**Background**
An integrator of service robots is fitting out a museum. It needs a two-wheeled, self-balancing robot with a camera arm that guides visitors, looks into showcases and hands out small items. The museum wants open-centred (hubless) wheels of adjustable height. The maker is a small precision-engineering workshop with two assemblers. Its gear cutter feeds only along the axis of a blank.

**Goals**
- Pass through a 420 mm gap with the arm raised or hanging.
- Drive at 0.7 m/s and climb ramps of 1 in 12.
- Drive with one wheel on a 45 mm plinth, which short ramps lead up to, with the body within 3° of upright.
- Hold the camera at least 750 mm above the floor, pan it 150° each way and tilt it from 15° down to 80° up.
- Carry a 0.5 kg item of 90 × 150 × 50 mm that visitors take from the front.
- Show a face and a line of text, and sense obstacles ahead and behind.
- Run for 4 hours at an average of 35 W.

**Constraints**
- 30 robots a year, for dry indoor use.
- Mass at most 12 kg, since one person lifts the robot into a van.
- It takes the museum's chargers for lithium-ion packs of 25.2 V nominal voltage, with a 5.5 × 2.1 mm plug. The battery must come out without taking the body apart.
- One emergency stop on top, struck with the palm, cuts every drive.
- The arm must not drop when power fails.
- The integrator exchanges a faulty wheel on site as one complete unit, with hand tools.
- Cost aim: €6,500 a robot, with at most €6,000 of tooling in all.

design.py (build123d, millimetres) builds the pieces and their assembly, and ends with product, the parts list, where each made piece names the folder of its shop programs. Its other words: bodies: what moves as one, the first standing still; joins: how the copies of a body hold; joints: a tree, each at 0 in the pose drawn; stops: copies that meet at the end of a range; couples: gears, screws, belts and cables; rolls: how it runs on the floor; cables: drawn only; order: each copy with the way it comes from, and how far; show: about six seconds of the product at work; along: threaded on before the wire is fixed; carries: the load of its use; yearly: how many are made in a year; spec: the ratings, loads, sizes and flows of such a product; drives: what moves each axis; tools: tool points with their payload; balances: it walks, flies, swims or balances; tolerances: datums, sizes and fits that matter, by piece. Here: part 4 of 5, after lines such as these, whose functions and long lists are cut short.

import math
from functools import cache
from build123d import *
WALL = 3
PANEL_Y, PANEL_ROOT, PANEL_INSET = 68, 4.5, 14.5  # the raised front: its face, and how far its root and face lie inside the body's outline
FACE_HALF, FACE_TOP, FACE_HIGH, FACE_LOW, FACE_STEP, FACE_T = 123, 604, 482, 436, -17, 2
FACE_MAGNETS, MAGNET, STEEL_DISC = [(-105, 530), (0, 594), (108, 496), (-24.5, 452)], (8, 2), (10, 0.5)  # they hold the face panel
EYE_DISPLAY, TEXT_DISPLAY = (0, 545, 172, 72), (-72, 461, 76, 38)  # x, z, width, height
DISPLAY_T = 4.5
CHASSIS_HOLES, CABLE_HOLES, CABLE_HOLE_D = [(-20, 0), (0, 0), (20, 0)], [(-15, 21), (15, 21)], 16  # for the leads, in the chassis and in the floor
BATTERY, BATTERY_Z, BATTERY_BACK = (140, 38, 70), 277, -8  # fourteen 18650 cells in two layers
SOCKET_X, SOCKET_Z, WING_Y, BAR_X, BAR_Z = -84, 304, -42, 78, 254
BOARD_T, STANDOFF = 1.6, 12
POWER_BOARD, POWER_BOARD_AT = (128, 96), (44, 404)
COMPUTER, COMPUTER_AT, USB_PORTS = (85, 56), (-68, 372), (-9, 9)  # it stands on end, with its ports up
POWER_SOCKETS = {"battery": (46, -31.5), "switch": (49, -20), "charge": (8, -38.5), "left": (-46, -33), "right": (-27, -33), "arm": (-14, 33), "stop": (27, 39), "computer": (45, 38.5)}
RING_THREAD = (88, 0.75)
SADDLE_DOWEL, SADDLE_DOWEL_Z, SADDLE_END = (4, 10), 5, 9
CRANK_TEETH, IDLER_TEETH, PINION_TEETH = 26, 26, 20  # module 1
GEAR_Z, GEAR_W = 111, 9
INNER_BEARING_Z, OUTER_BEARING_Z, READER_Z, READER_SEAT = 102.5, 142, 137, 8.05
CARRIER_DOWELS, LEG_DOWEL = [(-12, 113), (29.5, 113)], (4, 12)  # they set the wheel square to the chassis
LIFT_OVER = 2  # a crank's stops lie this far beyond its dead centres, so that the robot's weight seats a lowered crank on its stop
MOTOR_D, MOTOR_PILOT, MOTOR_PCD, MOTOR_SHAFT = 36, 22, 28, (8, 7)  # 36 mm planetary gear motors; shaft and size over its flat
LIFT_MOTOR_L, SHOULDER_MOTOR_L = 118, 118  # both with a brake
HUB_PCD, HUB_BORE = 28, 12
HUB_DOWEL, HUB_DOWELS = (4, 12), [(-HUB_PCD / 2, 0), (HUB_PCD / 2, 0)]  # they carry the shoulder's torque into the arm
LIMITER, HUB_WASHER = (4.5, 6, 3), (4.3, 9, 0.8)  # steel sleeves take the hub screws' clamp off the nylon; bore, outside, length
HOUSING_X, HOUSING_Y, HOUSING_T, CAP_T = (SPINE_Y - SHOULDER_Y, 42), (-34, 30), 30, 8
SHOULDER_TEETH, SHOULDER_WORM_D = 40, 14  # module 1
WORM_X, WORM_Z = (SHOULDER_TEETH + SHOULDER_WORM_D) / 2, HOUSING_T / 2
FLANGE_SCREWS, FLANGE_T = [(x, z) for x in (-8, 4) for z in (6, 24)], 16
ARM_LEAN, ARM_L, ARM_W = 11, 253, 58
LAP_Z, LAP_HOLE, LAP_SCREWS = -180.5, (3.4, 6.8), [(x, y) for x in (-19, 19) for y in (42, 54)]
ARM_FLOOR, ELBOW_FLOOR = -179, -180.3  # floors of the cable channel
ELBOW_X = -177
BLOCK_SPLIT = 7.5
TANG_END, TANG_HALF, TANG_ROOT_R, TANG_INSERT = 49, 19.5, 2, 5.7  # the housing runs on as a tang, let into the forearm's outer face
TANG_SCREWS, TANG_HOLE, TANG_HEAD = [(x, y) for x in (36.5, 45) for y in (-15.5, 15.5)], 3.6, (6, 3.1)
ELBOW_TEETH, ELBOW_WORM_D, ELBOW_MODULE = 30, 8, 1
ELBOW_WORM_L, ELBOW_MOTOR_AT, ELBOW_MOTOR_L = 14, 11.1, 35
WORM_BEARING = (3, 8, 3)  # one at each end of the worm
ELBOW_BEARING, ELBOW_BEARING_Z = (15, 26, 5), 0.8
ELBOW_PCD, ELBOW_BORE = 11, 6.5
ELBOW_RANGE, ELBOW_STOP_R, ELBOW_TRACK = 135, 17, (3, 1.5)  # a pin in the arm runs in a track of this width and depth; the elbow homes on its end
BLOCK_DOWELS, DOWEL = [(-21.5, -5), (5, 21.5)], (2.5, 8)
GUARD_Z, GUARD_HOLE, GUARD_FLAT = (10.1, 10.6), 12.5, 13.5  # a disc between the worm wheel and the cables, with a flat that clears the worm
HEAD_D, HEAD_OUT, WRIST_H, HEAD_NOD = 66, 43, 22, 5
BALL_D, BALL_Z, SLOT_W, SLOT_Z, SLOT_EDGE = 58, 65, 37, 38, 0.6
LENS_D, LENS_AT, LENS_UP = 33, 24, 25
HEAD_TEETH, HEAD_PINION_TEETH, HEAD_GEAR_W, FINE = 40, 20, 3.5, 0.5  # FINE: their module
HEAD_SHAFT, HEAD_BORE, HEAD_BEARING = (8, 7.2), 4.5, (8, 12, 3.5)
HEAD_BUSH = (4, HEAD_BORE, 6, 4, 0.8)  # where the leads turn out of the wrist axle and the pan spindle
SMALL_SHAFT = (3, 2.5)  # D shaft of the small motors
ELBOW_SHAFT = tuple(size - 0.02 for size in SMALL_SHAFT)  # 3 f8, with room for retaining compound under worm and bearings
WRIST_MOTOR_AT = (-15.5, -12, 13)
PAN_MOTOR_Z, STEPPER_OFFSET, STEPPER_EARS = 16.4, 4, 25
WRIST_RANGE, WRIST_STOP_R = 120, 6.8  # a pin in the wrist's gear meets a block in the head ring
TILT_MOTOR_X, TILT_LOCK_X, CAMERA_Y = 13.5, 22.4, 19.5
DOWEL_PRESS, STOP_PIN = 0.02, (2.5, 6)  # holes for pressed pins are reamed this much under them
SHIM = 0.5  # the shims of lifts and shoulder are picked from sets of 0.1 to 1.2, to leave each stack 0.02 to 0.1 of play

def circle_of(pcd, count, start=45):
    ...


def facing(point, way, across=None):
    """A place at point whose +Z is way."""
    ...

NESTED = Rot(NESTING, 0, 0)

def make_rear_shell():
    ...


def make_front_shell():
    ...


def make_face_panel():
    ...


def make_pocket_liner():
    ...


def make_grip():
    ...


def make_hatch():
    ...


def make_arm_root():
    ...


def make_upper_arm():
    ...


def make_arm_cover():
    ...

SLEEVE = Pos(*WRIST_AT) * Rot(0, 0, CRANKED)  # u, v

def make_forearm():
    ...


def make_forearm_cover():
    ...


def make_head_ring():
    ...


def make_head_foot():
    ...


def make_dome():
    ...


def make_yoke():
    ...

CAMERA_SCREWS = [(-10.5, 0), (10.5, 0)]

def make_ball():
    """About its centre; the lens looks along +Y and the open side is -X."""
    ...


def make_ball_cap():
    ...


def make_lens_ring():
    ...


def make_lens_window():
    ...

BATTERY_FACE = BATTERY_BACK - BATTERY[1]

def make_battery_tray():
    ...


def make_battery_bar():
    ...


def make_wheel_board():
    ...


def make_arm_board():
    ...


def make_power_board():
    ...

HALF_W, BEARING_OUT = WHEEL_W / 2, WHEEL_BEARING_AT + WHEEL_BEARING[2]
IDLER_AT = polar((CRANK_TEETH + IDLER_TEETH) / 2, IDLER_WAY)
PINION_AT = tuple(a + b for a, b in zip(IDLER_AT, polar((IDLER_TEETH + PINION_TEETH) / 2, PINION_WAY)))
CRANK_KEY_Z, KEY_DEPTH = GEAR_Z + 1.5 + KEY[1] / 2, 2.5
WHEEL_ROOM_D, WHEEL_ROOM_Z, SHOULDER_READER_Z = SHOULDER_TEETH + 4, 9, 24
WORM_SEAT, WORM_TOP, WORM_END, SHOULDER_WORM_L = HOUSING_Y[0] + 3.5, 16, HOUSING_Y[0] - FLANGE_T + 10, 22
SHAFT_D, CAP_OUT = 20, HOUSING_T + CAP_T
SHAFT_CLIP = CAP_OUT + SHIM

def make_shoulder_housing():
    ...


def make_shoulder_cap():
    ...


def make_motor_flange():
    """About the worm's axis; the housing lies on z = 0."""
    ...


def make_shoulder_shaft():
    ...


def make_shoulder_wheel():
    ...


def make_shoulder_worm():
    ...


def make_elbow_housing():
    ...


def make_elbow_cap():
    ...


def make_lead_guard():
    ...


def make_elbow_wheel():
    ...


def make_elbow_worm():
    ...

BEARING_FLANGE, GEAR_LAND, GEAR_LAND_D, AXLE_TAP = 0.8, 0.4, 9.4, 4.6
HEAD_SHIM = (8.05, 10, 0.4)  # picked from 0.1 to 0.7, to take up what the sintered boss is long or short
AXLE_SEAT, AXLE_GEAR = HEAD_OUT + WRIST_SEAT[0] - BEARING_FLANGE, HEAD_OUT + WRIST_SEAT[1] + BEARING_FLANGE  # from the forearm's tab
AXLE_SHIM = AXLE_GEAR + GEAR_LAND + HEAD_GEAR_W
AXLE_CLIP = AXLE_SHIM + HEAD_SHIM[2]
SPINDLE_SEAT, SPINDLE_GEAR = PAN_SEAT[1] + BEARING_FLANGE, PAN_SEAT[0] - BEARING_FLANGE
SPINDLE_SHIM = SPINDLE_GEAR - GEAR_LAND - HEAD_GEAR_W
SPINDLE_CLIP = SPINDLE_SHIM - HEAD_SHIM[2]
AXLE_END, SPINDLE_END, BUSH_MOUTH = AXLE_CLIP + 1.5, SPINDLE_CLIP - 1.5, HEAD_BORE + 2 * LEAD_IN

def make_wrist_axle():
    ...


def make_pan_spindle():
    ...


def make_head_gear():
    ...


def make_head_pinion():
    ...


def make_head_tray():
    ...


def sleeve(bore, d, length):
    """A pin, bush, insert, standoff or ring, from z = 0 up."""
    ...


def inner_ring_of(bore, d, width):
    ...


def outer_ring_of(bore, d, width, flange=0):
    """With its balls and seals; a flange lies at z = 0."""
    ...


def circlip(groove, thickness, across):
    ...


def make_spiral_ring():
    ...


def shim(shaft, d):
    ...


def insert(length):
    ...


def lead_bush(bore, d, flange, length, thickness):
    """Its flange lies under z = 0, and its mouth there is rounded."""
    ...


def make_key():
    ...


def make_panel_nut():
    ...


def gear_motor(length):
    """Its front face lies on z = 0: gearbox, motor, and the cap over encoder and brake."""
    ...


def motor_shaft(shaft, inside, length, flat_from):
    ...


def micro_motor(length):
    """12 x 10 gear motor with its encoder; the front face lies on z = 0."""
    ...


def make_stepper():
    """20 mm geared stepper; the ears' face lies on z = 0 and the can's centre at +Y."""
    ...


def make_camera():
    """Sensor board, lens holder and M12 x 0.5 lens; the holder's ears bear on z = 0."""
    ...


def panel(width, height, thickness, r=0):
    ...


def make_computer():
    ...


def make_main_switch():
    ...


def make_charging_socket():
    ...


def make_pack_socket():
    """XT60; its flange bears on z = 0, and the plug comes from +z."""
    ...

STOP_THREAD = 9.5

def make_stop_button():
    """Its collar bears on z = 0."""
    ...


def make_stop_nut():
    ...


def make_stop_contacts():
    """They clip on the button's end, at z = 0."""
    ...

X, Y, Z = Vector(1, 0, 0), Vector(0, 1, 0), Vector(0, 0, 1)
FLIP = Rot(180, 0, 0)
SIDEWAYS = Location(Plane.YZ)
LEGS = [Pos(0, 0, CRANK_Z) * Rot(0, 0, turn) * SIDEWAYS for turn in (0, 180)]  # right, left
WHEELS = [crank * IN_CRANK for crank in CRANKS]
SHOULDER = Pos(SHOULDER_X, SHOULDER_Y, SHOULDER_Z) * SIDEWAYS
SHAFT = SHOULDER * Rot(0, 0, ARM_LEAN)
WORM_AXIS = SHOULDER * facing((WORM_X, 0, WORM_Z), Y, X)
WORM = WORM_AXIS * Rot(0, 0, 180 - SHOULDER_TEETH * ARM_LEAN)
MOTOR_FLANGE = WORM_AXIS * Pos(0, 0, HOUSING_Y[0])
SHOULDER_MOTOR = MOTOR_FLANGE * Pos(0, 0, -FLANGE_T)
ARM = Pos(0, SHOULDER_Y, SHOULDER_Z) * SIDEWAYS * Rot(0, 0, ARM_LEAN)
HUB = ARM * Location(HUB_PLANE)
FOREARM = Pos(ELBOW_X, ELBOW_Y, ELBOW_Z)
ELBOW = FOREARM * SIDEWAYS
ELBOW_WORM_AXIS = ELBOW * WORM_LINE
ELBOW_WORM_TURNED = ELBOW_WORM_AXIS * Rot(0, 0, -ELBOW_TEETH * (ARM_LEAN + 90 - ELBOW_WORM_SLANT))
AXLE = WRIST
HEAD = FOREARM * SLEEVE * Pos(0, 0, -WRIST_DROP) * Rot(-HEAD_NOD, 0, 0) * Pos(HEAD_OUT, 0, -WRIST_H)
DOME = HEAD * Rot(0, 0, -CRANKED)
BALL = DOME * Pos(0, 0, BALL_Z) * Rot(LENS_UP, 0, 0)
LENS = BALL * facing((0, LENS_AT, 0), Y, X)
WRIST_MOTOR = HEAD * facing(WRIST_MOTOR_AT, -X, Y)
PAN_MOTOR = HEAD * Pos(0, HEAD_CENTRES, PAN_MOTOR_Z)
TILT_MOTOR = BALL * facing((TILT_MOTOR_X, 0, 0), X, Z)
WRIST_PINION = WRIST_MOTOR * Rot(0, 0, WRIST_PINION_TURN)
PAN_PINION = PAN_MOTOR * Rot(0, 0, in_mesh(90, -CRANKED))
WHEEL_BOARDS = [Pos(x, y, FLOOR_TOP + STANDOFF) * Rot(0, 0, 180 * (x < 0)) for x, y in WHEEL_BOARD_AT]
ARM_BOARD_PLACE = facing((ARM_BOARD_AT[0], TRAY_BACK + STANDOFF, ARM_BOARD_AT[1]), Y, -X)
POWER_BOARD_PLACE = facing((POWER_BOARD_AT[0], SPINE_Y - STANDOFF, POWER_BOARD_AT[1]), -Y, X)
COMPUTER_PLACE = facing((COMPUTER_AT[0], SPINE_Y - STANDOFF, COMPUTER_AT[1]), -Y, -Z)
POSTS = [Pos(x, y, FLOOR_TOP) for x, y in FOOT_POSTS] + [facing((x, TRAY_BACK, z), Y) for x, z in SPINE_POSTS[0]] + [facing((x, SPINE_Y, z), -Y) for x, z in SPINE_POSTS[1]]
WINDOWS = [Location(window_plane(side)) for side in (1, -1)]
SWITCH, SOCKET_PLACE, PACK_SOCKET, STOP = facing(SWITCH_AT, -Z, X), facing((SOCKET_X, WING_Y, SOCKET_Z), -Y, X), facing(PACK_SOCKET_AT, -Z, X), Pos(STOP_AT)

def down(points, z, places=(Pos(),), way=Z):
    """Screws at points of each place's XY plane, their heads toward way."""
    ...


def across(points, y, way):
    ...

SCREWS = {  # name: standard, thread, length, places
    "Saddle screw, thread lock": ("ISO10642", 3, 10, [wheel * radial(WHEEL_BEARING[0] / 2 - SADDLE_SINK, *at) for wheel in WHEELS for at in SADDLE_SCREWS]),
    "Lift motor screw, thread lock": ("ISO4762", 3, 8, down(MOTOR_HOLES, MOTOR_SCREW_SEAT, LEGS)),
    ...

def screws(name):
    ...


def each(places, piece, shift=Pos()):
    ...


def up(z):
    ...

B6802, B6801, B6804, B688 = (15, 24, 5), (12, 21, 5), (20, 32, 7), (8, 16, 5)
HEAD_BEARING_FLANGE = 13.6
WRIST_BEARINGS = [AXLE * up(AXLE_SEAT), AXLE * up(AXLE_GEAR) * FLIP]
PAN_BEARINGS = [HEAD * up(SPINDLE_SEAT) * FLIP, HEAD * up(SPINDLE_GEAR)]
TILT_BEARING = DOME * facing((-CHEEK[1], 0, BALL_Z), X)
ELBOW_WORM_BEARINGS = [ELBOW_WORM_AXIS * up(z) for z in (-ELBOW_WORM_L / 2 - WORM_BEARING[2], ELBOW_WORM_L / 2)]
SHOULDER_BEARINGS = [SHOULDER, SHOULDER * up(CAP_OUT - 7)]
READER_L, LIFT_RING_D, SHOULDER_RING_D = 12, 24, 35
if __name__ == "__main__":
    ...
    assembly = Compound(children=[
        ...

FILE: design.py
        *each(WHEEL_BOARDS, make_wheel_board()),  # Wheel board
        ARM_BOARD_PLACE * make_arm_board(),  # Arm board-1
        POWER_BOARD_PLACE * make_power_board(),  # Power board-1
        COMPUTER_PLACE * make_computer(),  # Computer-1
        make_battery_tray(),  # Battery tray-1
        facing((0, BATTERY_BACK, BATTERY_Z), -Y, X) * panel(BATTERY[0], BATTERY[2], BATTERY[1], 4),  # Battery-1
        facing((0, BATTERY_FACE, BAR_Z), -Y, X) * make_battery_bar(),  # Battery bar-1
        SWITCH * make_main_switch(),  # Main switch-1
        SOCKET_PLACE * make_charging_socket(),  # Charging socket-1
        SOCKET_PLACE * up(-6) * make_panel_nut(),  # Panel nut-1
        PACK_SOCKET * make_pack_socket(),  # Battery socket-1
        STOP * make_stop_button(),  # Stop button-1
        STOP * up(-WALL - 4) * make_stop_nut(),  # Stop button nut-1
        STOP * up(-STOP_THREAD) * make_stop_contacts(),  # Stop button contacts-1
        # shells
        NESTED.inverse() * make_rear_shell(),  # Rear shell-1
        make_grip(),  # Grip-1
        make_hatch(),  # Hatch-1
        NESTED.inverse() * make_front_shell(),  # Front shell-1
        make_pocket_liner(),  # Pocket liner-1
        facing((0, PANEL_Y, 0), -Y, X) * make_face_panel(),  # Face panel-1
        *each(across(FACE_MAGNETS, PANEL_Y - FACE_T, -Y), sleeve(0, *STEEL_DISC)),  # Steel disc
        *each(across(FACE_MAGNETS, PANEL_Y - FACE_T - STEEL_DISC[1], -Y), sleeve(0, *MAGNET)),  # Magnet
        facing((EYE_DISPLAY[0], PANEL_Y - FACE_T, EYE_DISPLAY[1]), -Y, X) * panel(*EYE_DISPLAY[2:], DISPLAY_T),  # Eye display-1
        facing((TEXT_DISPLAY[0], PANEL_Y - FACE_T, TEXT_DISPLAY[1]), -Y, X) * panel(*TEXT_DISPLAY[2:], DISPLAY_T),  # Text display-1
        # shoulder
        SHOULDER * make_shoulder_housing(),  # Shoulder housing-1
        SHOULDER * up(HOUSING_T) * make_shoulder_cap(),  # Shoulder cap-1
        MOTOR_FLANGE * make_motor_flange(),  # Motor flange-1
        SHOULDER_MOTOR * gear_motor(SHOULDER_MOTOR_L),  # Shoulder motor-1
        WORM * up(HOUSING_Y[0] - FLANGE_T) * motor_shaft(MOTOR_SHAFT, 8, 20, 5),  # Shoulder motor shaft-1
        WORM * make_shoulder_worm(),  # Shoulder worm-1
        WORM * up(WORM_SEAT - 5) * inner_ring_of(*B6802),  # Worm bearing inner-1
        WORM * up(WORM_SEAT - 5) * outer_ring_of(*B6802),  # Worm bearing outer-1
        WORM_AXIS * up(WORM_SEAT - 5 - SHIM) * shim(21, 23.9),  # Worm shim-1
        WORM * up(WORM_TOP) * inner_ring_of(*B688),  # Worm top bearing inner-1
        WORM * up(WORM_TOP) * outer_ring_of(*B688),  # Worm top bearing outer-1
        SHAFT * make_shoulder_shaft(),  # Shoulder shaft-1
        SHAFT * facing((SHAFT_D / 2 - KEY_DEPTH, 0, WORM_Z), X, Y) * make_key(),  # Shoulder key-1
        SHAFT * up(WORM_Z) * make_shoulder_wheel(),  # Shoulder worm wheel-1
        *each(SHOULDER_BEARINGS, inner_ring_of(*B6804)),  # Shoulder bearing inner
        *each(SHOULDER_BEARINGS, outer_ring_of(*B6804)),  # Shoulder bearing outer
        *each([SHAFT * up(CAP_OUT - 7 - SHIM), SHAFT * up(CAP_OUT)], shim(SHAFT_D, 24)),  # Shoulder shim
        SHAFT * up(SHAFT_CLIP) * circlip(19, 1.2, 23.6),  # Shoulder circlip-1
        SHAFT * up(SHOULDER_READER_Z - 2) * sleeve(29.04, SHOULDER_RING_D, 4),  # Shoulder encoder ring-1
        SHOULDER * facing((0, SHOULDER_RING_D / 2 + 0.5, SHOULDER_READER_Z), Y) * sleeve(0, 8, READER_L),  # Shoulder encoder reader-1
        # upper arm and elbow
        ARM * make_arm_root(),  # Arm root-1
        *each(down(HUB_DOWELS, -HUB_DOWEL[1] / 2, [HUB]), sleeve(0, *HUB_DOWEL)),  # Hub dowel
        *each(down(circle_of(HUB_PCD, 4), 0, [HUB], -Z), sleeve(*LIMITER)),  # Compression limiter
        *each(down(circle_of(HUB_PCD, 4), -LIMITER[2], [HUB], -Z), sleeve(*HUB_WASHER)),  # Hub washer
        *each(down(LAP_SCREWS, LAP_Z, [ARM], -Z), insert(4)),  # Insert
        ARM * make_upper_arm(),  # Upper arm-1
        ARM * make_arm_cover(),  # Arm cover-1
        ELBOW * Rot(0, 0, ARM_LEAN) * up(BLOCK_SPLIT) * make_elbow_wheel(),  # Elbow worm wheel-1
        ARM * Pos(0, ARM_L, ELBOW_FLOOR) * sleeve(5.7, ELBOW_BORE - 0.1, 10.5),  # Lead sleeve-1
        *each([ARM * Pos(0, ARM_L + ELBOW_STOP_R, ELBOW_X + ELBOW_TRACK[1] - 0.3) * FLIP, AXLE * Pos(0, -WRIST_STOP_R, AXLE_GEAR + GEAR_LAND)], sleeve(0, *STOP_PIN)),  # Stop pin
        ELBOW * up(ELBOW_BEARING_Z) * inner_ring_of(*ELBOW_BEARING),  # Elbow bearing inner-1
        ELBOW * up(ELBOW_BEARING_Z) * outer_ring_of(*ELBOW_BEARING),  # Elbow bearing outer-1
        ELBOW * make_elbow_housing(),  # Elbow housing-1
        ELBOW * make_elbow_cap(),  # Elbow cap-1
        ELBOW * up(GUARD_Z[0]) * make_lead_guard(),  # Lead guard-1
        *each(down(BLOCK_DOWELS, BLOCK_SPLIT - 5, [ELBOW]), sleeve(0, *DOWEL)),  # Elbow dowel
        ELBOW_WORM_AXIS * up(ELBOW_MOTOR_AT) * FLIP * micro_motor(ELBOW_MOTOR_L),  # Elbow motor-1
        ELBOW_WORM_TURNED * up(ELBOW_MOTOR_AT) * FLIP * motor_shaft(ELBOW_SHAFT, 4, 21.5, 1),  # Elbow motor shaft-1
        ELBOW_WORM_TURNED * make_elbow_worm(),  # Elbow worm-1
        *each(ELBOW_WORM_BEARINGS, inner_ring_of(*WORM_BEARING)),  # Elbow worm bearing inner
        *each(ELBOW_WORM_BEARINGS, outer_ring_of(*WORM_BEARING)),  # Elbow worm bearing outer
        # forearm and wrist
        FOREARM * make_forearm(),  # Forearm-1
        *each(down(TANG_SCREWS, BLOCK_SPLIT, [ELBOW], -Z), insert(TANG_INSERT)),  # Tang insert
        FOREARM * make_forearm_cover(),  # Forearm cover-1
        AXLE * make_wrist_axle(),  # Wrist axle-1
        *each([AXLE * up(AXLE_GEAR), DOME * up(SPINDLE_GEAR) * FLIP], make_head_gear()),  # Head gear
        *each([AXLE * up(AXLE_SHIM), DOME * up(SPINDLE_SHIM) * FLIP], sleeve(*HEAD_SHIM)),  # Head shim
        *each([AXLE * up(AXLE_CLIP), DOME * up(SPINDLE_CLIP) * FLIP], make_spiral_ring()),  # Head circlip
        *each([AXLE * up(AXLE_END) * FLIP, DOME * up(SPINDLE_END)], lead_bush(*HEAD_BUSH)),  # Head lead bush
        *each(WRIST_BEARINGS + PAN_BEARINGS + [TILT_BEARING], inner_ring_of(*HEAD_BEARING)),  # Head bearing inner
        *each(WRIST_BEARINGS + PAN_BEARINGS + [TILT_BEARING], outer_ring_of(*HEAD_BEARING, HEAD_BEARING_FLANGE)),  # Head bearing outer
        # head
        HEAD * make_head_ring(),  # Head ring-1
        HEAD * make_head_tray(),  # Head tray-1
        HEAD * make_head_foot(),  # Head foot-1
        WRIST_MOTOR * micro_motor(32),  # Wrist motor-1
        WRIST_PINION * motor_shaft(SMALL_SHAFT, 4, 9, 1),  # Wrist motor shaft-1
        *each([WRIST_PINION * up(HEAD_OUT + WRIST_MOTOR_AT[0] - AXLE_SHIM), PAN_PINION * up(SPINDLE_SHIM - PAN_MOTOR_Z)], make_head_pinion()),  # Head pinion
        *each([PAN_MOTOR, TILT_MOTOR], make_stepper()),  # Stepper
        *each([PAN_PINION, DOME * facing((TILT_MOTOR_X, 0, BALL_Z), X, Y)], motor_shaft(SMALL_SHAFT, 4, 10, 1.8)),  # Stepper shaft
        DOME * make_pan_spindle(),  # Pan spindle-1
        DOME * make_yoke(),  # Yoke-1
        DOME * make_dome(),  # Dome-1
        BALL * make_ball(),  # Ball-1
        BALL * make_ball_cap(),  # Ball cap-1
        LENS * up(CAMERA_Y - LENS_AT) * make_camera(),  # Camera-1
        LENS * make_lens_ring(),  # Lens ring-1
        LENS * up(-0.3) * make_lens_window(),  # Lens window-1
        # screws
        *screws("Saddle screw, thread lock"),  # Saddle screw, thread lock
        *screws("Lift motor screw, thread lock"),  # Lift motor screw, thread lock
        *screws("Carrier cover screw"),  # Carrier cover screw
        *screws("Carrier screw, thread lock"),  # Carrier screw, thread lock
        *screws("Lower pillar screw"),  # Lower pillar screw
        *screws("Upper pillar screw"),  # Upper pillar screw
        *screws("Fender screw"),  # Fender screw
        *screws("Sensor screw"),  # Sensor screw
        *screws("Deck screw"),  # Deck screw
        *screws("Foot screw"),  # Foot screw
        *screws("Toe screw"),  # Toe screw
        *screws("Gusset screw"),  # Gusset screw
        *screws("Board screw"),  # Board screw
        *screws("Tray screw"),  # Tray screw
        *screws("Bar screw"),  # Bar screw
        *screws("Socket screw"),  # Socket screw
        *screws("Rear shell screw"),  # Rear shell screw
        *screws("Front shell screw"),  # Front shell screw
        *screws("Well screw"),  # Well screw
        *screws("Liner screw"),  # Liner screw
        *screws("Grip screw"),  # Grip screw
        *screws("Housing screw"),  # Housing screw
        *screws("Shoulder cap screw"),  # Shoulder cap screw
        *screws("Shoulder motor screw, thread lock"),  # Shoulder motor screw, thread lock
        *screws("Flange screw"),  # Flange screw
        *screws("Hub screw, thread lock"),  # Hub screw, thread lock
        *screws("Lap screw, thread lock"),  # Lap screw, thread lock
        *screws("Elbow wheel screw, thread lock"),  # Elbow wheel screw, thread lock
        *screws("Elbow block screw"),  # Elbow block screw
        *screws("Tang screw, thread lock"),  # Tang screw, thread lock
        *screws("Wrist axle screw, thread lock"),  # Wrist axle screw, thread lock
        *screws("Wrist motor screw, thread lock"),  # Wrist motor screw, thread lock
        *screws("Pan motor screw"),  # Pan motor screw
        *screws("Head tray screw"),  # Head tray screw
        *screws("Spindle screw"),  # Spindle screw
        *screws("Dome screw"),  # Dome screw
        *screws("Tilt motor screw"),  # Tilt motor screw
        *screws("Tilt lock screw"),  # Tilt lock screw
        *screws("Ball cap screw"),  # Ball cap screw
        *screws("Camera screw"),  # Camera screw
    ])


# ---------------------------------------------------------------- product
CREAM, MINT, SILVER, BLACK = "#ece8d6 paint", "#9fbfb2 paint", "#a9abb0 paint", "black paint"
ALU, ALU_SHEET, ALU_HARD, NYLON = "aluminium 6061-T6", "aluminium 5052-H32", "aluminium 7075-T6", "PA12"
ANODISED = "anodised aluminium"
SIDES = {"right": 1, "left": 2}


def made(names, material, finish, **more):
    return {name: {"folder": name.lower().replace(" ", "_"), "material": material, "finish": finish, **more} for name in names.split(", ")}


def bought(name, what, material, finish, grams, **more):
    return {name: {"bought": what, "material": material, "finish": finish, "grams": grams, **more}}


def bearing(name, what, grams=0):
    return {f"{name} {ring}": {"bought": what, **({"material": "bearing steel", "finish": "steel", "grams": share * grams} if grams else {})} for ring, share in (("inner", 0.4), ("outer", 0.6))}


def tapped(d, pitch, points, z0, z1, male=False):
    return [{"male": male, "d": d, "pitch": pitch, "from": [x, y, z0], "to": [x, y, z1]} for x, y in points]


def motor(name, what, grams, shaft_grams, threads=()):
    return bought(name, what, "steel", "zinc steel", grams, threads=list(threads)) | bought(f"{name} shaft", what, "steel C45", "steel", shaft_grams)


def point(place, x=0, y=0, z=0):
    return [round(v, 4) for v in (place * Pos(x, y, z)).position]


def way(place, direction=Z):
    return [round(v, 6) for v in (place * Pos(direction)).position - place.position]


def copies(name, first=1, last=None):
    return [f"{name}-{k}" for k in range(first, (last or (len(SCREWS[name][3]) if name in SCREWS else first)) + 1)]


def of_side(name, n, count=1):
    return copies(name, (n - 1) * count + 1, n * count)


def rings(name, k=1):
    return [f"{name} inner-{k}", f"{name} outer-{k}"]


def one(*names, n=1):
    return [f"{name}-{n}" for name in names]


def put(what, direction=None, travel=0, **more):
    return {"put": [what] if isinstance(what, str) else what, **({"from": list(direction), "travel": travel} if direction is not None else {}), **more}


def drive_in(name, picks=None, clear=2):
    """A step for each way that the screws of this name face."""
    _, _, length, places = SCREWS[name]
    ways = {}
    for k, place in enumerate(places, 1):
        if not picks or k in picks:
            ways.setdefault(tuple(way(place)), []).append(f"{name}-{k}")
    return [put(names, direction, length + clear) for direction, names in ways.items()]


def group(name, *steps):
    return {"group": name, "steps": [s for step in steps for s in (step if isinstance(step, list) else [step])]}


def hinge(name, on, moves, place, limits=None, sign=1):
    return {"name": name, "type": "hinge", "on": on, "moves": moves, "at": point(place), "axis": way(place, Z * sign), **({"range": limits} if limits else {})}


def couple(follows, drive, ratio, *between):
    return {"follows": follows, "drive": drive, "ratio": ratio, "between": list(between)}


MOTOR_TAPS = tapped(3, 0.5, circle_of(MOTOR_PCD, 4), 0, -7)
MICRO_TAPS = tapped(1.6, 0.35, [(-4.5, 0), (4.5, 0)], 0, -2.2)
RING_MOTOR = "frameless brushless ring motor 114 x 6, outer rotor, bore 88.9, 24 V, 0.5 N m/A, 4 ohm, 1.2 N m, 3 N m at 6 A for 2 s, Hall sensors and 4096-count encoder"
STOP_BUTTON = "emergency stop button 16 mm, 30 mm head, stroke at most 5 mm, twist release, 2 NC, 30 V 2 A"
pieces = (
    made("Rear shell, Front shell, Hatch, Arm root, Arm cover, Forearm, Forearm cover, Head ring, Dome", NYLON, CREAM)
    | made("Pocket liner, Deck, Fender, Head foot, Lens ring", NYLON, MINT)
    | made("Grip, Waist", NYLON, SILVER)
    | made("Ball, Ball cap, Yoke", NYLON, BLACK)
    | made("Battery tray, Head tray", NYLON, "white plastic")
    | made("Lead guard", "PET", "white plastic")
    | made("Face panel, Sensor window, Lens window", "acrylic", "#0b0b0d plastic")  # smoked, not opaque: the displays shine through it and infrared passes
    | made("Chassis, Floor plate, Gusset", ALU, "aluminium")
    | made("Frame, Battery bar", ALU_SHEET, "aluminium")
    | made("Pillar, Shoulder housing, Shoulder cap, Motor flange, Rim, Pan spindle, Crank spacer, Stator spacer", ALU, "aluminium")
    | made("Carrier, Carrier cover, Elbow housing, Elbow cap, Wrist axle", ALU, ANODISED)
    | made("Crank, Shoulder shaft", ALU_HARD, ANODISED)
    | made("Upper arm", ALU, CREAM)
    | made("Inner ring", ALU, CREAM, threads=tapped(*RING_THREAD, [(0, 0)], 0.5 - HALF_W, -BEARING_OUT, male=True))
    | made("Ring cover", ALU, CREAM, threads=tapped(*RING_THREAD, [(0, 0)], HALF_W, BEARING_OUT))  # goes on with thread lock
    | made("Collar", ALU, "black anodised aluminium")
    | made("Tyre", "rubber NR", "black rubber")
    | made("Crank gear, Idler, Lift pinion", "alloy steel 42CrMo4", "blackened steel")
    | made("Shoulder worm", "alloy steel 42CrMo4", "steel") | made("Elbow worm", "case-hardening steel 16MnCr5", "steel") | made("Idler pin", "bearing steel 100Cr6", "steel")
    | made("Shoulder worm wheel, Elbow worm wheel", "phosphor bronze", "bronze")
    | made("Head gear, Head pinion", "brass C360", "brass")
    | made("Wheel board, Arm board, Power board", "FR4", "green")
    | bought("Wheel stator", RING_MOTOR, "silicon steel and copper", "copper", 125)
    | bought("Wheel rotor", RING_MOTOR, "steel with neodymium magnets", "nickel", 72)
    | motor("Lift motor", "planetary gear motor 36 mm, 100:1, 24 V, 60 rpm, 3 N m, encoder, holding brake 0.06 N m", 450, 11, MOTOR_TAPS)
    | motor("Shoulder motor", "planetary gear motor 36 mm, 19:1, 24 V, 300 rpm, 0.6 N m, encoder, holding brake 0.06 N m", 450, 11, MOTOR_TAPS)
    | motor("Elbow motor", "micro metal gear motor N30, 100:1, long shaft, 12 V, 300 rpm, 0.08 N m, 0.14 N m at 0.8 A, encoder", 13, 1.3)
    | motor("Wrist motor", "micro metal gear motor N20, 298:1, 12 V, 60 rpm, 0.17 N m, encoder", 10.5, 0.7, MICRO_TAPS)
    | motor("Stepper", "small geared bipolar stepper, 20 mm can, 5 V, 1:64, 0.03 N m", 19, 0.7)
    | bearing("Wheel bearing", "sealed thin section bearing 88.9 x 101.6 x 6.35, radial, 6.7 kN", 77)
    | bearing("Crank bearing", "BEARING 6802") | bearing("Crank end bearing", "BEARING 6801") | bearing("Pinion bearing", "BEARING 688")
    | bearing("Shoulder bearing", "BEARING 6804") | bearing("Worm bearing", "BEARING 6802") | bearing("Worm top bearing", "BEARING 688")
    | bearing("Elbow bearing", "crossed roller bearing 15 x 26 x 5, 1.5 kN", 12) | bearing("Elbow worm bearing", "open ball bearing 693, 3 x 8 x 3, 560 N, static 180 N", 0.6)
    | bearing("Head bearing", "flanged ball bearing MF128, 8 x 12 x 3.5", 1.1)
    | bought("Lift encoder ring", "magnetic ring 24 x 18 for an absolute encoder", "ferrite on steel", "black", 5)
    | bought("Shoulder encoder ring", "magnetic ring 35 x 29 for an absolute encoder", "ferrite on steel", "black", 8)
    | bought("Lift encoder reader", "absolute magnetic encoder reader, 8 mm barrel, 3.3 V", "brass", "nickel", 3)
    | bought("Shoulder encoder reader", "absolute magnetic encoder reader, 8 mm barrel, 3.3 V", "brass", "nickel", 3)
    | bought("Cable bush", "snap bushing for a 16 mm hole in a 6 mm panel, bore 13.4", "PA6", "black plastic", 0.7)
    | bought("Lead grommet", "push-in rubber grommet for a 10 mm hole, bore 5", "rubber NBR", "black rubber", 0.7)
    | bought("Lead sleeve", "nylon sleeve, a cable bush 6.4 x 5.7 x 10.5", "PA6", "white plastic", 0.1)
    | bought("Cable clip", "self-adhesive stand-off cable clip, bore 7, 24 high", "PA6", "white plastic", 0.7)
    | bought("Steel disc", "self-adhesive steel disc 10 x 0.5", "steel", "zinc steel", 0.3)
    | bought("Idler bush", "sintered bush 6 x 10 x 10", "sintered bronze", "bronze", 3.4)
    | bought("Compression limiter", "steel compression limiter for M4, 4.5 x 6 x 3", "steel", "zinc steel", 0.3) | {"Hub washer": {"bought": "ISO7089 M4"}}
    | bought("Crank key", "parallel key DIN 6885 A 4 x 4 x 10", "steel C45", "steel", 1.1)
    | bought("Shoulder key", "parallel key DIN 6885 A 4 x 4 x 10", "steel C45", "steel", 1.1)
    | bought("Crank circlip", "shaft circlip DIN 471 15 x 1", "spring steel", "blackened steel", 0.8, flexible=True)
    | bought("Shoulder circlip", "shaft circlip DIN 471 20 x 1.2", "spring steel", "blackened steel", 1.3, flexible=True)
    | bought("Head circlip", "spiral retaining ring without lugs for an 8 mm shaft, 7.6 x 9.4 x 0.4", "spring steel", "blackened steel", 0.1, flexible=True)
    | bought("Head shim", "shim washer 8 x 10, from a set of 0.1 to 0.7", "stainless steel 304", "steel", 0.1)
    | bought("Crank shim", "shim ring 15 x 21 x 0.5, steel, DIN 988, from a set", "steel", "steel", 0.7)
    | bought("Crank end shim", "shim ring 12 x 15 x 0.5, steel, from a set", "steel", "steel", 0.25)
    | bought("Shoulder shim", "shim ring 20 x 24 x 0.5, steel, from a set", "steel", "steel", 0.55)
    | bought("Worm shim", "shim ring 21 x 23.9 x 0.5 for a bearing's outer ring, steel, from a set", "steel", "steel", 0.4)
    | bought("Crank lead bush", "flanged nylon cable bush 6 x 8 x 6, flange 11, rounded mouth", "PA6", "white plastic", 0.2)
    | bought("Head lead bush", "flanged nylon cable bush 4 x 4.5 x 4.8, flange 6, rounded mouth", "PA6", "white plastic", 0.03)
    | bought("Battery", "lithium-ion battery pack 7S2P, 25.2 V 6 Ah, 20 A, with protection board, thermistor and XT60 lead", "lithium cells in shrink film", "blue plastic", 780)
    | bought("Computer", "single-board computer 85 x 56 with four USB ports, a keyed inner USB 2.0 socket, Wi-Fi, audio and two microphones, 5 V 6 W", "FR4", "green", 65)
    | bought("Eye display", "7 inch bar LCD module with USB input, 5 V 2 W", "glass and steel", "black", 120)
    | bought("Text display", "3 inch bar LCD module with USB input, 5 V 0.5 W", "glass and steel", "black", 28)
    | bought("Depth sensor", "stereo depth sensor module, USB, 5 V 1.5 W", "aluminium and glass", "black", 30)
    | bought("Camera", "USB 2.0 camera module with M12 lens and a shielded micro-coax flexing lead, 5 V 0.8 W", "FR4 and glass", "black", 8, threads=tapped(2, 0.4, CAMERA_SCREWS, 0, -4))
    | bought("Speaker", "sealed-back voice loudspeaker, 28 mm, 8 ohm, 1 W", "steel", "zinc steel", 6)
    | bought("Main switch", "snap-in rocker switch 21 x 15, 30 V 10 A", "PA6", "black plastic", 5)
    | bought("Charging socket", "DC panel socket 5.5 x 2.1, 30 V 3 A", "brass", "nickel", 4, threads=tapped(8, 1, [(0, 0)], 0, -8, male=True))
    | bought("Battery socket", "XT60 panel socket, 30 A", "PA6", "yellow plastic", 5)
    | bought("Stop button", STOP_BUTTON, "PA6", "red plastic", 11, threads=tapped(16, 1, [(0, 0)], 0, -STOP_THREAD, male=True))
    | bought("Stop button nut", STOP_BUTTON, "PA6", "black plastic", 1.5, threads=tapped(16, 1, [(0, 0)], 0, 4))
    | bought("Stop button contacts", STOP_BUTTON, "PA6", "black plastic", 5)
    | {"Elbow dowel": {"bought": "ISO2338 {}x{}".format(*DOWEL)}, "Insert": {"bought": "INSERT M3x4"}, "Tang insert": {"bought": f"INSERT M3x{TANG_INSERT}"}, "Standoff": {"bought": f"STANDOFF M3x{STANDOFF}"}, "Panel nut": {"bought": "ISO4035 M8x1"}}

    | {"Stop pin": {"bought": "ISO2338 {}x{}".format(*STOP_PIN)}, "Clinch nut": {"bought": "CLINCH M3"}, "Magnet": {"bought": "MAGNET {}x{}".format(*MAGNET)}}
    | {name: {"bought": "ISO2338 {}x{}".format(*size)} for name, size in (("Carrier dowel", LEG_DOWEL), ("Saddle dowel", SADDLE_DOWEL), ("Hub dowel", HUB_DOWEL))}
    | bought("Lift stop pin", "hardened dowel pin 3 m6 x 10, steel, ISO 8734", "bearing steel 100Cr6", "steel", 0.55)
    | {name: {"bought": f"{standard} {'' if standard == 'TAPPING' else 'M'}{d}x{length}"} for name, (standard, d, length, _) in SCREWS.items()}
)

bodies = {"frame": ["Chassis-1"]}
joins, joints, stops, couples, drives, leg_steps = [], [], [], [], [], []
for (side, n), leg, wheel in zip(SIDES.items(), LEGS, WHEELS):
    out, inward, over = way(leg), way(leg, -Z), way(leg, Y)
    outer, inner = 2 * n - 1, 2 * n
    bodies[f"{side} crank"] = (one("Crank", "Crank key", "Crank gear", "Crank spacer", "Crank circlip", "Crank bearing inner", "Crank end bearing inner", "Lift encoder ring", "Lift stop pin", "Saddle dowel", "Inner ring", "Ring cover", "Wheel stator", n=n)
                               + one("Crank shim", "Crank end shim", "Crank lead bush", n=n) + of_side("Wheel bearing inner", n, 2) + of_side("Stator spacer", n, 2) + of_side("Saddle screw, thread lock", n, 4))
    bodies[f"{side} wheel"] = one("Rim", "Tyre", "Wheel rotor", n=n) + of_side("Collar", n, 2) + of_side("Wheel bearing outer", n, 2)
    bodies[f"{side} idler"] = one("Idler", "Idler bush", n=n)
    bodies[f"{side} lift pinion"] = one("Lift pinion", "Lift motor shaft", "Pinion bearing inner", n=n)
    # The crank's end bearing and the pinion's are fast on their shafts; their outer rings, whose load stands still, slide into their seats as the case is closed by hand
    for a, b, how in (("Wheel stator", "Inner ring", "glue"), ("Wheel rotor", "Rim", "glue"), ("Tyre", "Rim", "glue"), ("Idler bush", "Idler", "press"), ("Idler pin", "Carrier", "press"),
                      ("Crank bearing inner", "Crank", "press"), ("Crank bearing outer", "Carrier cover", "press"), ("Crank end bearing inner", "Crank", "press"),
                      ("Pinion bearing inner", "Lift motor shaft", "glue"), ("Lift pinion", "Lift motor shaft", "glue"),
                      ("Crank spacer", "Crank", "glue"), ("Lift encoder ring", "Crank spacer", "glue"), ("Lift encoder reader", "Carrier cover", "glue"), ("Lead grommet", "Carrier", "press"),
                      ("Lift stop pin", "Crank", "press"), ("Saddle dowel", "Crank", "press"), ("Crank lead bush", "Crank", "press")):
        joins.append([*one(a, b, n=n), how])
    for k in (outer, inner):
        joins += [[f"Collar-{k}", f"Rim-{n}", "glue"], [f"Wheel bearing outer-{k}", f"Collar-{k}", "glue"], [f"Wheel bearing inner-{k}", f"Inner ring-{n}", "glue"], [f"Stator spacer-{k}", f"Inner ring-{n}", "glue"],
                  [f"Carrier dowel-{k}", f"Carrier-{n}", "press"]]
    # Both wheels swing forward of their cranks, so they share one axle at every height. For driving, the motor presses the crank on a stop and its brake holds it there, free of backlash
    joints += [hinge(f"{side} lift", "frame", f"{side} crank", leg * up(OUTER_BEARING_Z), [-LIFT_OVER, 180 + LIFT_OVER]), hinge(f"{side} wheel", f"{side} crank", f"{side} wheel", wheel, sign=-1 if side == "right" else 1),
               hinge(f"{side} idler", "frame", f"{side} idler", leg * Pos(*IDLER_AT, GEAR_Z)), hinge(f"{side} lift pinion", "frame", f"{side} lift pinion", leg * Pos(*PINION_AT, GEAR_Z))]
    stops += [{"joint": f"{side} lift", "at": at, "between": one("Lift stop pin", "Carrier cover", n=n)} for at in (-LIFT_OVER, 180 + LIFT_OVER)]
    couples += [couple(f"{side} idler", f"{side} lift", -CRANK_TEETH / IDLER_TEETH, *one("Idler", "Crank gear", n=n)),
                couple(f"{side} lift pinion", f"{side} idler", -IDLER_TEETH / PINION_TEETH, *one("Lift pinion", "Idler", n=n))]
    drives += [{"joint": f"{side} wheel", "by": one("Wheel stator", "Wheel rotor", n=n), "rated": 1, "peak": 3, "speed": 720},
               {"joint": f"{side} lift", "by": one("Lift motor", "Lift motor shaft", n=n), "rated": 3.6, "peak": 5.5, "speed": 90, "brake": True}]
    saddle, cover = range(4 * n - 3, 4 * n + 1), range(3 * n - 2, 3 * n + 1)
    leg_steps += [
        group(f"{side} idler", put(f"Idler-{n}"), put(f"Idler bush-{n}", out, 12)),
        group(f"{side} gear case", put(f"Carrier-{n}"), put(f"Lead grommet-{n}", over, 15), put(of_side("Carrier dowel", n, 2), over, 8), put(f"Idler pin-{n}", out, 25),
              put(one("Lift motor", "Lift motor shaft", n=n), inward, 25), drive_in("Lift motor screw, thread lock", range(4 * n - 3, 4 * n + 1)), put(f"Lift pinion-{n}", out, 20), put(f"@{side} idler", out, 20),
              put(rings("Pinion bearing", n), out, 8)),
        group(f"{side} cover", put(f"Carrier cover-{n}"), put(rings("Crank bearing", n), inward, 32), put(f"Lift encoder reader-{n}", over, 15)),
        group(f"{side} spacer", put(f"Crank spacer-{n}"), put(f"Lift encoder ring-{n}", out, 12)),
        group(f"{side} rim", put(f"Rim-{n}"), put(f"Collar-{outer}", out, 12), put(f"Wheel rotor-{n}", inward, 20), put(f"Tyre-{n}", inward, 34)),
        # wheel, crank and cover are one bonded spare part, which comes off by the cover's three screws; the stator's leads are fed into the crank once it is seated, and potted in the ring's hole
        group(f"{side} wheel", put(f"Crank-{n}"), put(f"Lift stop pin-{n}", inward, 8), put(f"Inner ring-{n}", out, 35), put(f"Saddle dowel-{n}", way(wheel, Y), 12), drive_in("Saddle screw, thread lock", saddle),
              put(f"Crank lead bush-{n}", inward, 8), put(rings("Wheel bearing", outer), inward, 35), put(f"Stator spacer-{outer}", inward, 25), put(f"@{side} rim", inward, 35),
              put(f"Wheel stator-{n}", inward, 25), put(f"Stator spacer-{inner}", inward, 15), put(f"Collar-{inner}", inward, 15), put(rings("Wheel bearing", inner), inward, 15), put(f"Ring cover-{n}", inward, 6),
              put(f"@{side} cover", inward, 55), put(f"@{side} spacer", inward, 45), put(f"Crank key-{n}", path=[way(wheel, Y * 2.55), way(wheel, Z * -45)]), put(f"Crank gear-{n}", inward, 45),
              put(f"Crank shim-{n}", inward, 30), put(f"Crank circlip-{n}", inward, 30), put(f"Crank end shim-{n}", inward, 10), put(rings("Crank end bearing", n), inward, 10)),
        group(f"{side} leg", put(f"@{side} gear case"), put(f"@{side} wheel", out, 45), drive_in("Carrier cover screw", cover)),
    ]

bodies |= {
    "shoulder worm": one("Shoulder worm", "Shoulder motor shaft", "Worm bearing inner", "Worm top bearing inner"),
    "upper arm": one("Upper arm", "Arm root", "Arm cover", "Shoulder shaft", "Shoulder key", "Shoulder worm wheel", "Shoulder circlip", "Shoulder encoder ring", "Elbow worm wheel", "Elbow bearing inner", "Lead sleeve", "Stop pin")
    + copies("Shoulder bearing inner", 1, 2) + copies("Shoulder shim", 1, 2) + copies("Insert", 1, 4) + copies("Hub dowel", 1, 2) + copies("Compression limiter", 1, 4) + copies("Hub washer", 1, 4)
    + copies("Hub screw, thread lock") + copies("Lap screw, thread lock") + copies("Elbow wheel screw, thread lock"),
    "forearm": one("Forearm", "Forearm cover", "Elbow housing", "Elbow cap", "Lead guard", "Elbow bearing outer", "Elbow motor", "Wrist axle", "Head gear", "Head shim", "Head circlip") + ["Stop pin-2"] + copies("Elbow dowel", 1, 2)
    + copies("Elbow worm bearing outer", 1, 2) + copies("Head bearing inner", 1, 2) + copies("Elbow block screw") + copies("Wrist axle screw, thread lock")
    + copies("Tang insert", 1, 4) + copies("Tang screw, thread lock") + ["Head lead bush-1"],
    "elbow worm": one("Elbow worm", "Elbow motor shaft") + copies("Elbow worm bearing inner", 1, 2),
    "head": one("Head ring", "Head tray", "Head foot", "Wrist motor", "Stepper") + copies("Head bearing outer", 1, 4) + copies("Wrist motor screw, thread lock") + copies("Pan motor screw") + copies("Head tray screw"),
    "wrist pinion": one("Head pinion", "Wrist motor shaft"),
    "pan pinion": ["Head pinion-2", "Stepper shaft-1"],
    "dome": one("Dome", "Yoke", "Pan spindle") + one("Head gear", "Head shim", "Head circlip", "Head lead bush", "Stepper shaft", n=2) + copies("Head bearing inner", 3, 4) + ["Head bearing outer-5"] + copies("Spindle screw") + copies("Dome screw") + copies("Tilt lock screw"),
    "ball": one("Ball", "Ball cap", "Camera", "Lens ring", "Lens window") + ["Stepper-2", "Head bearing inner-5"] + copies("Tilt motor screw") + copies("Ball cap screw") + copies("Camera screw"),
}
joins += [[f"Standoff-{k}", "Frame-1", "press"] for k in range(1, len(POSTS) + 1)] + [[name, "Arm root-1", "press"] for name in copies("Insert", 1, 4)]  # the inserts are set with heat
joins += [[name, "Forearm-1", "press"] for name in copies("Tang insert", 1, 4)] + [["Head lead bush-1", "Wrist axle-1", "press"], ["Head lead bush-2", "Pan spindle-1", "press"]]
joins += [[name, "Arm root-1", "press"] for name in copies("Compression limiter", 1, 4)] + [[name, "Shoulder shaft-1", "press"] for name in copies("Hub dowel", 1, 2)]
joins += [[name, "Frame-1", "press"] for name in copies("Clinch nut", 1, 6)] + [[f"Cable bush-{k}", "Chassis-1" if k <= 3 else "Floor plate-1", "snap"] for k in range(1, 6)]
for k in range(1, len(FACE_MAGNETS) + 1):  # a suction cup lifts the face panel off
    joins += [[f"Magnet-{k}", "Front shell-1", "glue"], [f"Steel disc-{k}", "Face panel-1", "glue"], [f"Steel disc-{k}", f"Magnet-{k}", "magnet"]]
joins += [[*one(a, b), how] for a, b, how in (
    ("Speaker", "Floor plate", "glue"), ("Main switch", "Deck", "snap"), ("Hatch", "Rear shell", "snap"), ("Cable clip", "Frame", "glue"), ("Eye display", "Front shell", "glue"), ("Text display", "Front shell", "glue"),
    ("Worm bearing inner", "Shoulder worm", "press"), ("Worm bearing outer", "Shoulder housing", "press"), ("Worm top bearing inner", "Shoulder worm", "press"), ("Worm top bearing outer", "Shoulder housing", "press"),
    ("Shoulder bearing outer", "Shoulder housing", "press"), ("Shoulder encoder ring", "Shoulder worm wheel", "glue"), ("Shoulder encoder reader", "Shoulder housing", "glue"),
    ("Arm cover", "Upper arm", "glue"), ("Arm cover", "Arm root", "glue"), ("Elbow bearing inner", "Elbow worm wheel", "press"), ("Elbow bearing outer", "Elbow housing", "glue"), ("Elbow worm", "Elbow motor shaft", "glue"),
    ("Lead sleeve", "Elbow worm wheel", "glue"), ("Lead guard", "Elbow cap", "glue"), ("Stop pin", "Upper arm", "press"),
    ("Forearm cover", "Forearm", "glue"), ("Head foot", "Head ring", "snap"), ("Head pinion", "Wrist motor shaft", "glue"), ("Lens ring", "Ball", "glue"), ("Lens window", "Lens ring", "glue"))]
joins += [["Shoulder bearing outer-2", "Shoulder cap-1", "press"], ["Head pinion-2", "Stepper shaft-1", "glue"], ["Head bearing inner-5", "Ball cap-1", "glue"], ["Stop pin-2", "Head gear-1", "press"]]
for k in (1, 2):  # the small bearings' inner rings are bonded, so that no press force goes through their balls or the elbow's motor
    joins += [[f"Sensor window-{k}", "Fender-1", "glue"], [f"Shoulder bearing inner-{k}", "Shoulder shaft-1", "press"], [f"Elbow dowel-{k}", "Elbow housing-1", "press"],
              [f"Elbow worm bearing inner-{k}", "Elbow motor shaft-1", "glue"], [f"Elbow worm bearing outer-{k}", "Elbow housing-1", "glue"],
              [f"Head bearing inner-{k}", "Wrist axle-1", "glue"], [f"Head bearing inner-{k + 2}", "Pan spindle-1", "glue"],
              [f"Head bearing outer-{k}", "Head ring-1", "press"], [f"Head bearing outer-{k + 2}", "Head ring-1", "press"]]

HEAD_RATIO = HEAD_TEETH / HEAD_PINION_TEETH
joints += [
    hinge("shoulder", "frame", "upper arm", SHOULDER, [-10, 180 + ARM_LEAN], -1),  # the controller keeps the head off the body; the arm does not stow in the groove
    hinge("shoulder worm", "frame", "shoulder worm", WORM_AXIS),
    hinge("elbow", "upper arm", "forearm", ELBOW * up(3), [-ELBOW_RANGE, ELBOW_RANGE]),
    hinge("elbow worm", "forearm", "elbow worm", ELBOW_WORM_AXIS),
    hinge("wrist", "forearm", "head", AXLE * up(15), [HEAD_NOD - WRIST_RANGE, HEAD_NOD + WRIST_RANGE]),
    hinge("wrist pinion", "head", "wrist pinion", WRIST_MOTOR, sign=-1),
    hinge("pan", "head", "dome", DOME * up(26), [-170, 170]),
    hinge("pan pinion", "head", "pan pinion", PAN_MOTOR),
    hinge("tilt", "dome", "ball", BALL * SIDEWAYS, [-20 - LENS_UP, 90 - LENS_UP]),
]
couples += [  # both worms are hardened and polished, and run in grease; their wheels are hobbed without a throat and lapped in to a band 3 wide
    couple("shoulder worm", "shoulder", SHOULDER_TEETH, "Shoulder worm-1", "Shoulder worm wheel-1"),
    couple("elbow worm", "elbow", ELBOW_TEETH, "Elbow worm-1", "Elbow worm wheel-1"),
    couple("wrist pinion", "wrist", HEAD_RATIO, "Head pinion-1", "Head gear-1"),
    couple("pan pinion", "pan", -HEAD_RATIO, "Head pinion-2", "Head gear-2"),
]
drives += [  # without power the shoulder's brake holds it; elbow, wrist, pan and tilt stay by the friction of their gear motors
    {"joint": "shoulder", "by": one("Shoulder motor", "Shoulder motor shaft"), "rated": 4, "peak": 8, "speed": 45, "brake": True},
    {"joint": "elbow", "by": one("Elbow motor", "Elbow motor shaft"), "rated": 1, "peak": 2, "speed": 60},
    {"joint": "wrist", "by": one("Wrist motor", "Wrist motor shaft"), "rated": 0.3, "peak": 0.45, "speed": 60},
    {"joint": "pan", "by": one("Stepper", "Stepper shaft"), "rated": 0.03, "peak": 0.05, "speed": 60},
    {"joint": "tilt", "by": one("Stepper", "Stepper shaft", n=2), "rated": 0.03, "peak": 0.03, "speed": 45},
]


def along(place, *moves):
    return [way(place, Vector(*move)) for move in moves]


HEAD_UP, HEAD_DOWN, WRIST_OUT, WRIST_IN = way(HEAD), way(HEAD, -Z), way(AXLE), way(AXLE, -Z)
order = leg_steps + group(
    "",
    # sub-assemblies
    group("chassis", put("Chassis-1"), put(copies("Cable bush", 1, 3), Z, 10), put(copies("Pillar", 1, 4), Z, 10), drive_in("Lower pillar screw"), put("@right leg", -Z, 10), put("@left leg", -Z, 10), drive_in("Carrier screw, thread lock")),
    group("fender", put("Fender-1"), [put(f"Sensor window-{k}", way(w), 5) for k, w in enumerate(WINDOWS, 1)], put(copies("Depth sensor", 1, 2), -Z, 45), drive_in("Sensor screw")),
    group("deck", put("Deck-1"), put("Main switch-1", -Z, 35)),
    group("worm drive", put("Motor flange-1"), put(one("Shoulder motor", "Shoulder motor shaft"), -Z, 25), drive_in("Shoulder motor screw, thread lock"), put("Worm shim-1", Z, 10)),
    group("worm", put("Shoulder worm-1"), put(rings("Worm bearing"), -Z, 16)),
    group("shoulder shaft", put("Shoulder shaft-1"), put(rings("Shoulder bearing"), X, 45), put("Shoulder key-1", way(SHAFT, X), 6), put(copies("Hub dowel", 1, 2), way(HUB, -Z), 8)),
    group("shoulder", put("Shoulder housing-1"), put(rings("Worm top bearing"), -Z, 60), put("@shoulder shaft", -X, 45), put("Shoulder worm wheel-1", X, 38), put("Shoulder encoder ring-1", X, 22),
          put("Shoulder encoder reader-1", Z, 15), put("Shoulder cap-1", X, 16), drive_in("Shoulder cap screw"), put("Shoulder shim-1", X, 14), put(rings("Shoulder bearing", 2), X, 14), put("Shoulder shim-2", X, 6), put("Shoulder circlip-1", X, 6),
          put("@worm", -Z, 58, lead=math.pi, at=point(WORM_AXIS)), put("@worm drive", -Z, 20), drive_in("Flange screw")),
    group("battery tray", put("Battery tray-1"), put("Charging socket-1", -Y, 15), put("Panel nut-1", Y, 12), put("Battery socket-1", -Z, 20), drive_in("Socket screw")),
    group("frame", put("Frame-1"), put(copies("Standoff", 1, 8), -Z, 14), put(copies("Standoff", 9, 12), -Y, 14), put(copies("Standoff", 13, 20), Y, 14),
          put(copies("Clinch nut", 1, 4), Y, 4), put(copies("Clinch nut", 5, 6), -Y, 4), put(copies("Gusset", 1, 2), Y, 60), drive_in("Gusset screw"), put("Cable clip-1", Y, 5)),
    group("rear shell", put("Rear shell-1"), put("Grip-1", path=[[0, 5, 0], [0, 0, -9.5], [0, 105, 0]]), drive_in("Grip screw"), put("Stop button-1", Z, 40), put("Stop button nut-1", -Z, 10)),
    group("front shell", put("Front shell-1"), put("Pocket liner-1", -Y, 90), drive_in("Liner screw"), put(one("Eye display", "Text display"), Y, 10), put(copies("Magnet", 1, 4), Y, 6)),
    group("face panel", put("Face panel-1"), put(copies("Steel disc", 1, 4), -Y, 3)),
    group("ball", put("Ball-1"), put("Camera-1", path=along(BALL, (0, -3.3, 0), (-40, 0, 0))), drive_in("Camera screw"), put("Lens ring-1", way(LENS), 5), put("Lens window-1", way(LENS), 5),
          put(["Stepper-2", "Stepper shaft-2"], way(BALL, -X), 45), drive_in("Tilt motor screw"), put("Ball cap-1", way(BALL, -X), 6), drive_in("Ball cap screw"), put(rings("Head bearing", 5), way(BALL, -X), 6)),
    group("dome", put("Yoke-1"), put("Pan spindle-1", HEAD_DOWN, 5), drive_in("Spindle screw"), put("Head lead bush-2", HEAD_DOWN, 6), put("@ball", HEAD_UP, 40), drive_in("Tilt lock screw"), put("Dome-1", HEAD_UP, 65), drive_in("Dome screw")),
    group("head tray", put("Head tray-1"), put(one("Wrist motor", "Wrist motor shaft"), path=along(HEAD, (10, 0, 0), (0, 0, 15))), drive_in("Wrist motor screw, thread lock"), put("Head pinion-1", WRIST_IN, 8)),
    group("wrist axle", put("Wrist axle-1"), put("Head lead bush-1", WRIST_OUT, 6)),
    group("wrist gear", put("Head gear-1"), put("Stop pin-2", WRIST_OUT, 5)),
    group("pan motor", put(one("Stepper", "Stepper shaft")), put("Head pinion-2", HEAD_UP, 9)),
    group("head", put("Head ring-1"), put(rings("Head bearing", 1), WRIST_IN, 6), put(rings("Head bearing", 2), path=along(HEAD, (4, 0, 0), (0, 0, -30))), put(rings("Head bearing", 3), HEAD_UP, 8),
          put(rings("Head bearing", 4), HEAD_DOWN, 22), put("@wrist gear", HEAD_DOWN, 30), put("@wrist axle", WRIST_IN, 18), [put(name, path=along(HEAD, (3, 0, 0), (0, 0, -25))) for name in one("Head shim", "Head circlip")],
          put("@dome", HEAD_UP, 18), put("Head gear-2", HEAD_DOWN, 18), put("Head shim-2", HEAD_DOWN, 14), put("Head circlip-2", HEAD_DOWN, 14), put("@head tray", path=along(HEAD, (0, -1, -0.75), (0, 0, -22))), drive_in("Head tray screw"),
          put("@pan motor", HEAD_DOWN, 25), drive_in("Pan motor screw"), put("Head foot-1", HEAD_DOWN, 16)),
    group("elbow worm", put(one("Elbow motor", "Elbow motor shaft")), put(rings("Elbow worm bearing", 2), way(ELBOW_WORM_AXIS, -Z), 22), put("Elbow worm-1", way(ELBOW_WORM_AXIS, -Z), 19),
          put(rings("Elbow worm bearing", 1), way(ELBOW_WORM_AXIS, -Z), 5)),
    group("strap", put("Forearm-1"), put(copies("Tang insert", 1, 4), -X, 15)),
    group("elbow cap", put("Elbow cap-1"), put("Lead guard-1", -X, 5)),
    group("forearm", put("Elbow housing-1"), put(copies("Elbow dowel", 1, 2), X, 8), put(rings("Elbow bearing"), X, 10), put("@elbow worm", X, 10),
          put("Elbow worm wheel-1", X, 12, lead=math.pi * ELBOW_WORM_D * ELBOW_TEETH, at=point(ELBOW)),
          put("@elbow cap", X, 10), drive_in("Elbow block screw"), put("@strap", path=[[0, 3, 0], [15, 0, 0]]), drive_in("Tang screw, thread lock")),
    group("upper arm", put("Arm root-1"), put(copies("Insert", 1, 4), -X, 6), put(copies("Compression limiter", 1, 4), way(HUB, -Z), 9), put("Upper arm-1", -X, 6), drive_in("Lap screw, thread lock"), put("Stop pin-1", X, 7)),
    group("arm", put("@upper arm"), put("@forearm", X, 10), drive_in("Elbow wheel screw, thread lock"), put("Lead sleeve-1", -X, 15),
          put("@head", WRIST_OUT, 10), drive_in("Wrist axle screw, thread lock"), put("Forearm cover-1", path=along(FOREARM * SLEEVE, (0, -4, 0), (-10, -10, 0)))),
    # the robot
    put("@chassis"), put("@fender", Z, 100), drive_in("Fender screw"), put("@deck", Z, 30), put("Floor plate-1", Z, 20), drive_in("Upper pillar screw", (1, 3)), put("Speaker-1", Z, 10), put(copies("Cable bush", 4, 5), Z, 10),
    put("Waist-1", Z, 20), drive_in("Deck screw"), put("@frame", Z, 20), drive_in("Upper pillar screw", (2, 4)), drive_in("Foot screw"), drive_in("Toe screw"),
    put(copies("Wheel board", 1, 2), Z, 10), drive_in("Board screw", range(1, 9), 18), put("@battery tray", -Y, 20), drive_in("Tray screw"),
    put("Arm board-1", Y, 10), put(one("Power board", "Computer"), -Y, 10), drive_in("Board screw", range(9, 21), 18), put("@shoulder", Y, 20), drive_in("Housing screw"),
    # the arm goes on, and its leads are plugged in, before the shells
    put("@arm", way(HUB, -Z), 15), put(copies("Hub washer", 1, 4), way(HUB, -Z), 8), drive_in("Hub screw, thread lock"), put("Arm cover-1", -X, 10),
    put("@rear shell", -Y, 130), drive_in("Rear shell screw"), put("Stop button contacts-1", path=[[0, 0, -3], [0, 60, 0]]),
    put("@front shell", Y, 110), drive_in("Front shell screw"), drive_in("Well screw"), put("@face panel", Y, 10),
    put("Battery-1", -Y, 50), put("Battery bar-1", -Y, 15), drive_in("Bar screw"), put("Hatch-1", -Y, 20),
)["steps"]


def run(body, place, *corners):
    return [(body, Vector(point(place, *corner))) for corner in corners]


def inside(*corners):
    return run("frame", Pos(), *corners)


def plug(board, socket, *rise):
    """Into an upright socket, from this far above its board."""
    return run("frame", board, *[(*socket, z) for z in (*rise, BOARD_T)])


def side_plug(socket, reach, *beyond):
    """Into a socket of the power board from this far above or below it, by way of these x and y."""
    (x, y), (middle, level) = POWER_SOCKETS[socket], POWER_BOARD_AT
    far = level + y + math.copysign(reach, y)
    return inside(*[(*at, far) for at in beyond], (middle + x, PLUG_Y, far), (middle + x, PLUG_Y, level + y))


def usb(port, tier, reach, *beyond):
    """Down into a port of the computer, with room for a straight plug; beyond are the y and dx that it comes from."""
    x, y, z = point(COMPUTER_PLACE, -COMPUTER[0] / 2, USB_PORTS[port], 5.6 + 8.5 * tier)
    return inside(*[(x + dx, ahead, z + reach) for ahead, dx in beyond], (x, y, z + reach), (x, y, z))


def header(z):
    """Onto the computer's pin header, at this height."""
    return run("frame", COMPUTER_PLACE, (COMPUTER_AT[1] - z, 23.5, 22), (COMPUTER_AT[1] - z, 23.5, 10))


def lead(d, corners, finish="black rubber"):
    """A cable along straight runs, bent at each corner to three diameters' radius."""
    ways = [(b - a).normalized() for (_, a), (_, b) in zip(corners, corners[1:])]
    through = [(*corners[0], ways[0])]
    for (body, corner), before, after in zip(corners[1:], ways, ways[1:]):
        reach = max(3 * d * math.tan(math.radians(before.get_angle(after)) / 2), d / 2)
        through += [(body, corner - before * reach, before), (body, corner + after * reach, after)]
    through.append((*corners[-1], ways[-1]))
    return {"d": d, "finish": finish, "through": [[body, [round(v, 2) for v in at], [round(v, 3) for v in direction]] for body, at, direction in through]}


def riser(side, dx, dy, low, high, below=None):
    """Up through the chassis, forward in the neck, and up through the floor; dx is outward from the holes' centres, and below is another place in the chassis."""
    below, (x, y) = below or (side * (CHASSIS_HOLES[2][0] + dx), dy), CABLE_HOLES[1]
    return inside((*below, low), (*below, 177), (side * (x + dx), y + dy, 199), (side * (x + dx), y + dy, high))
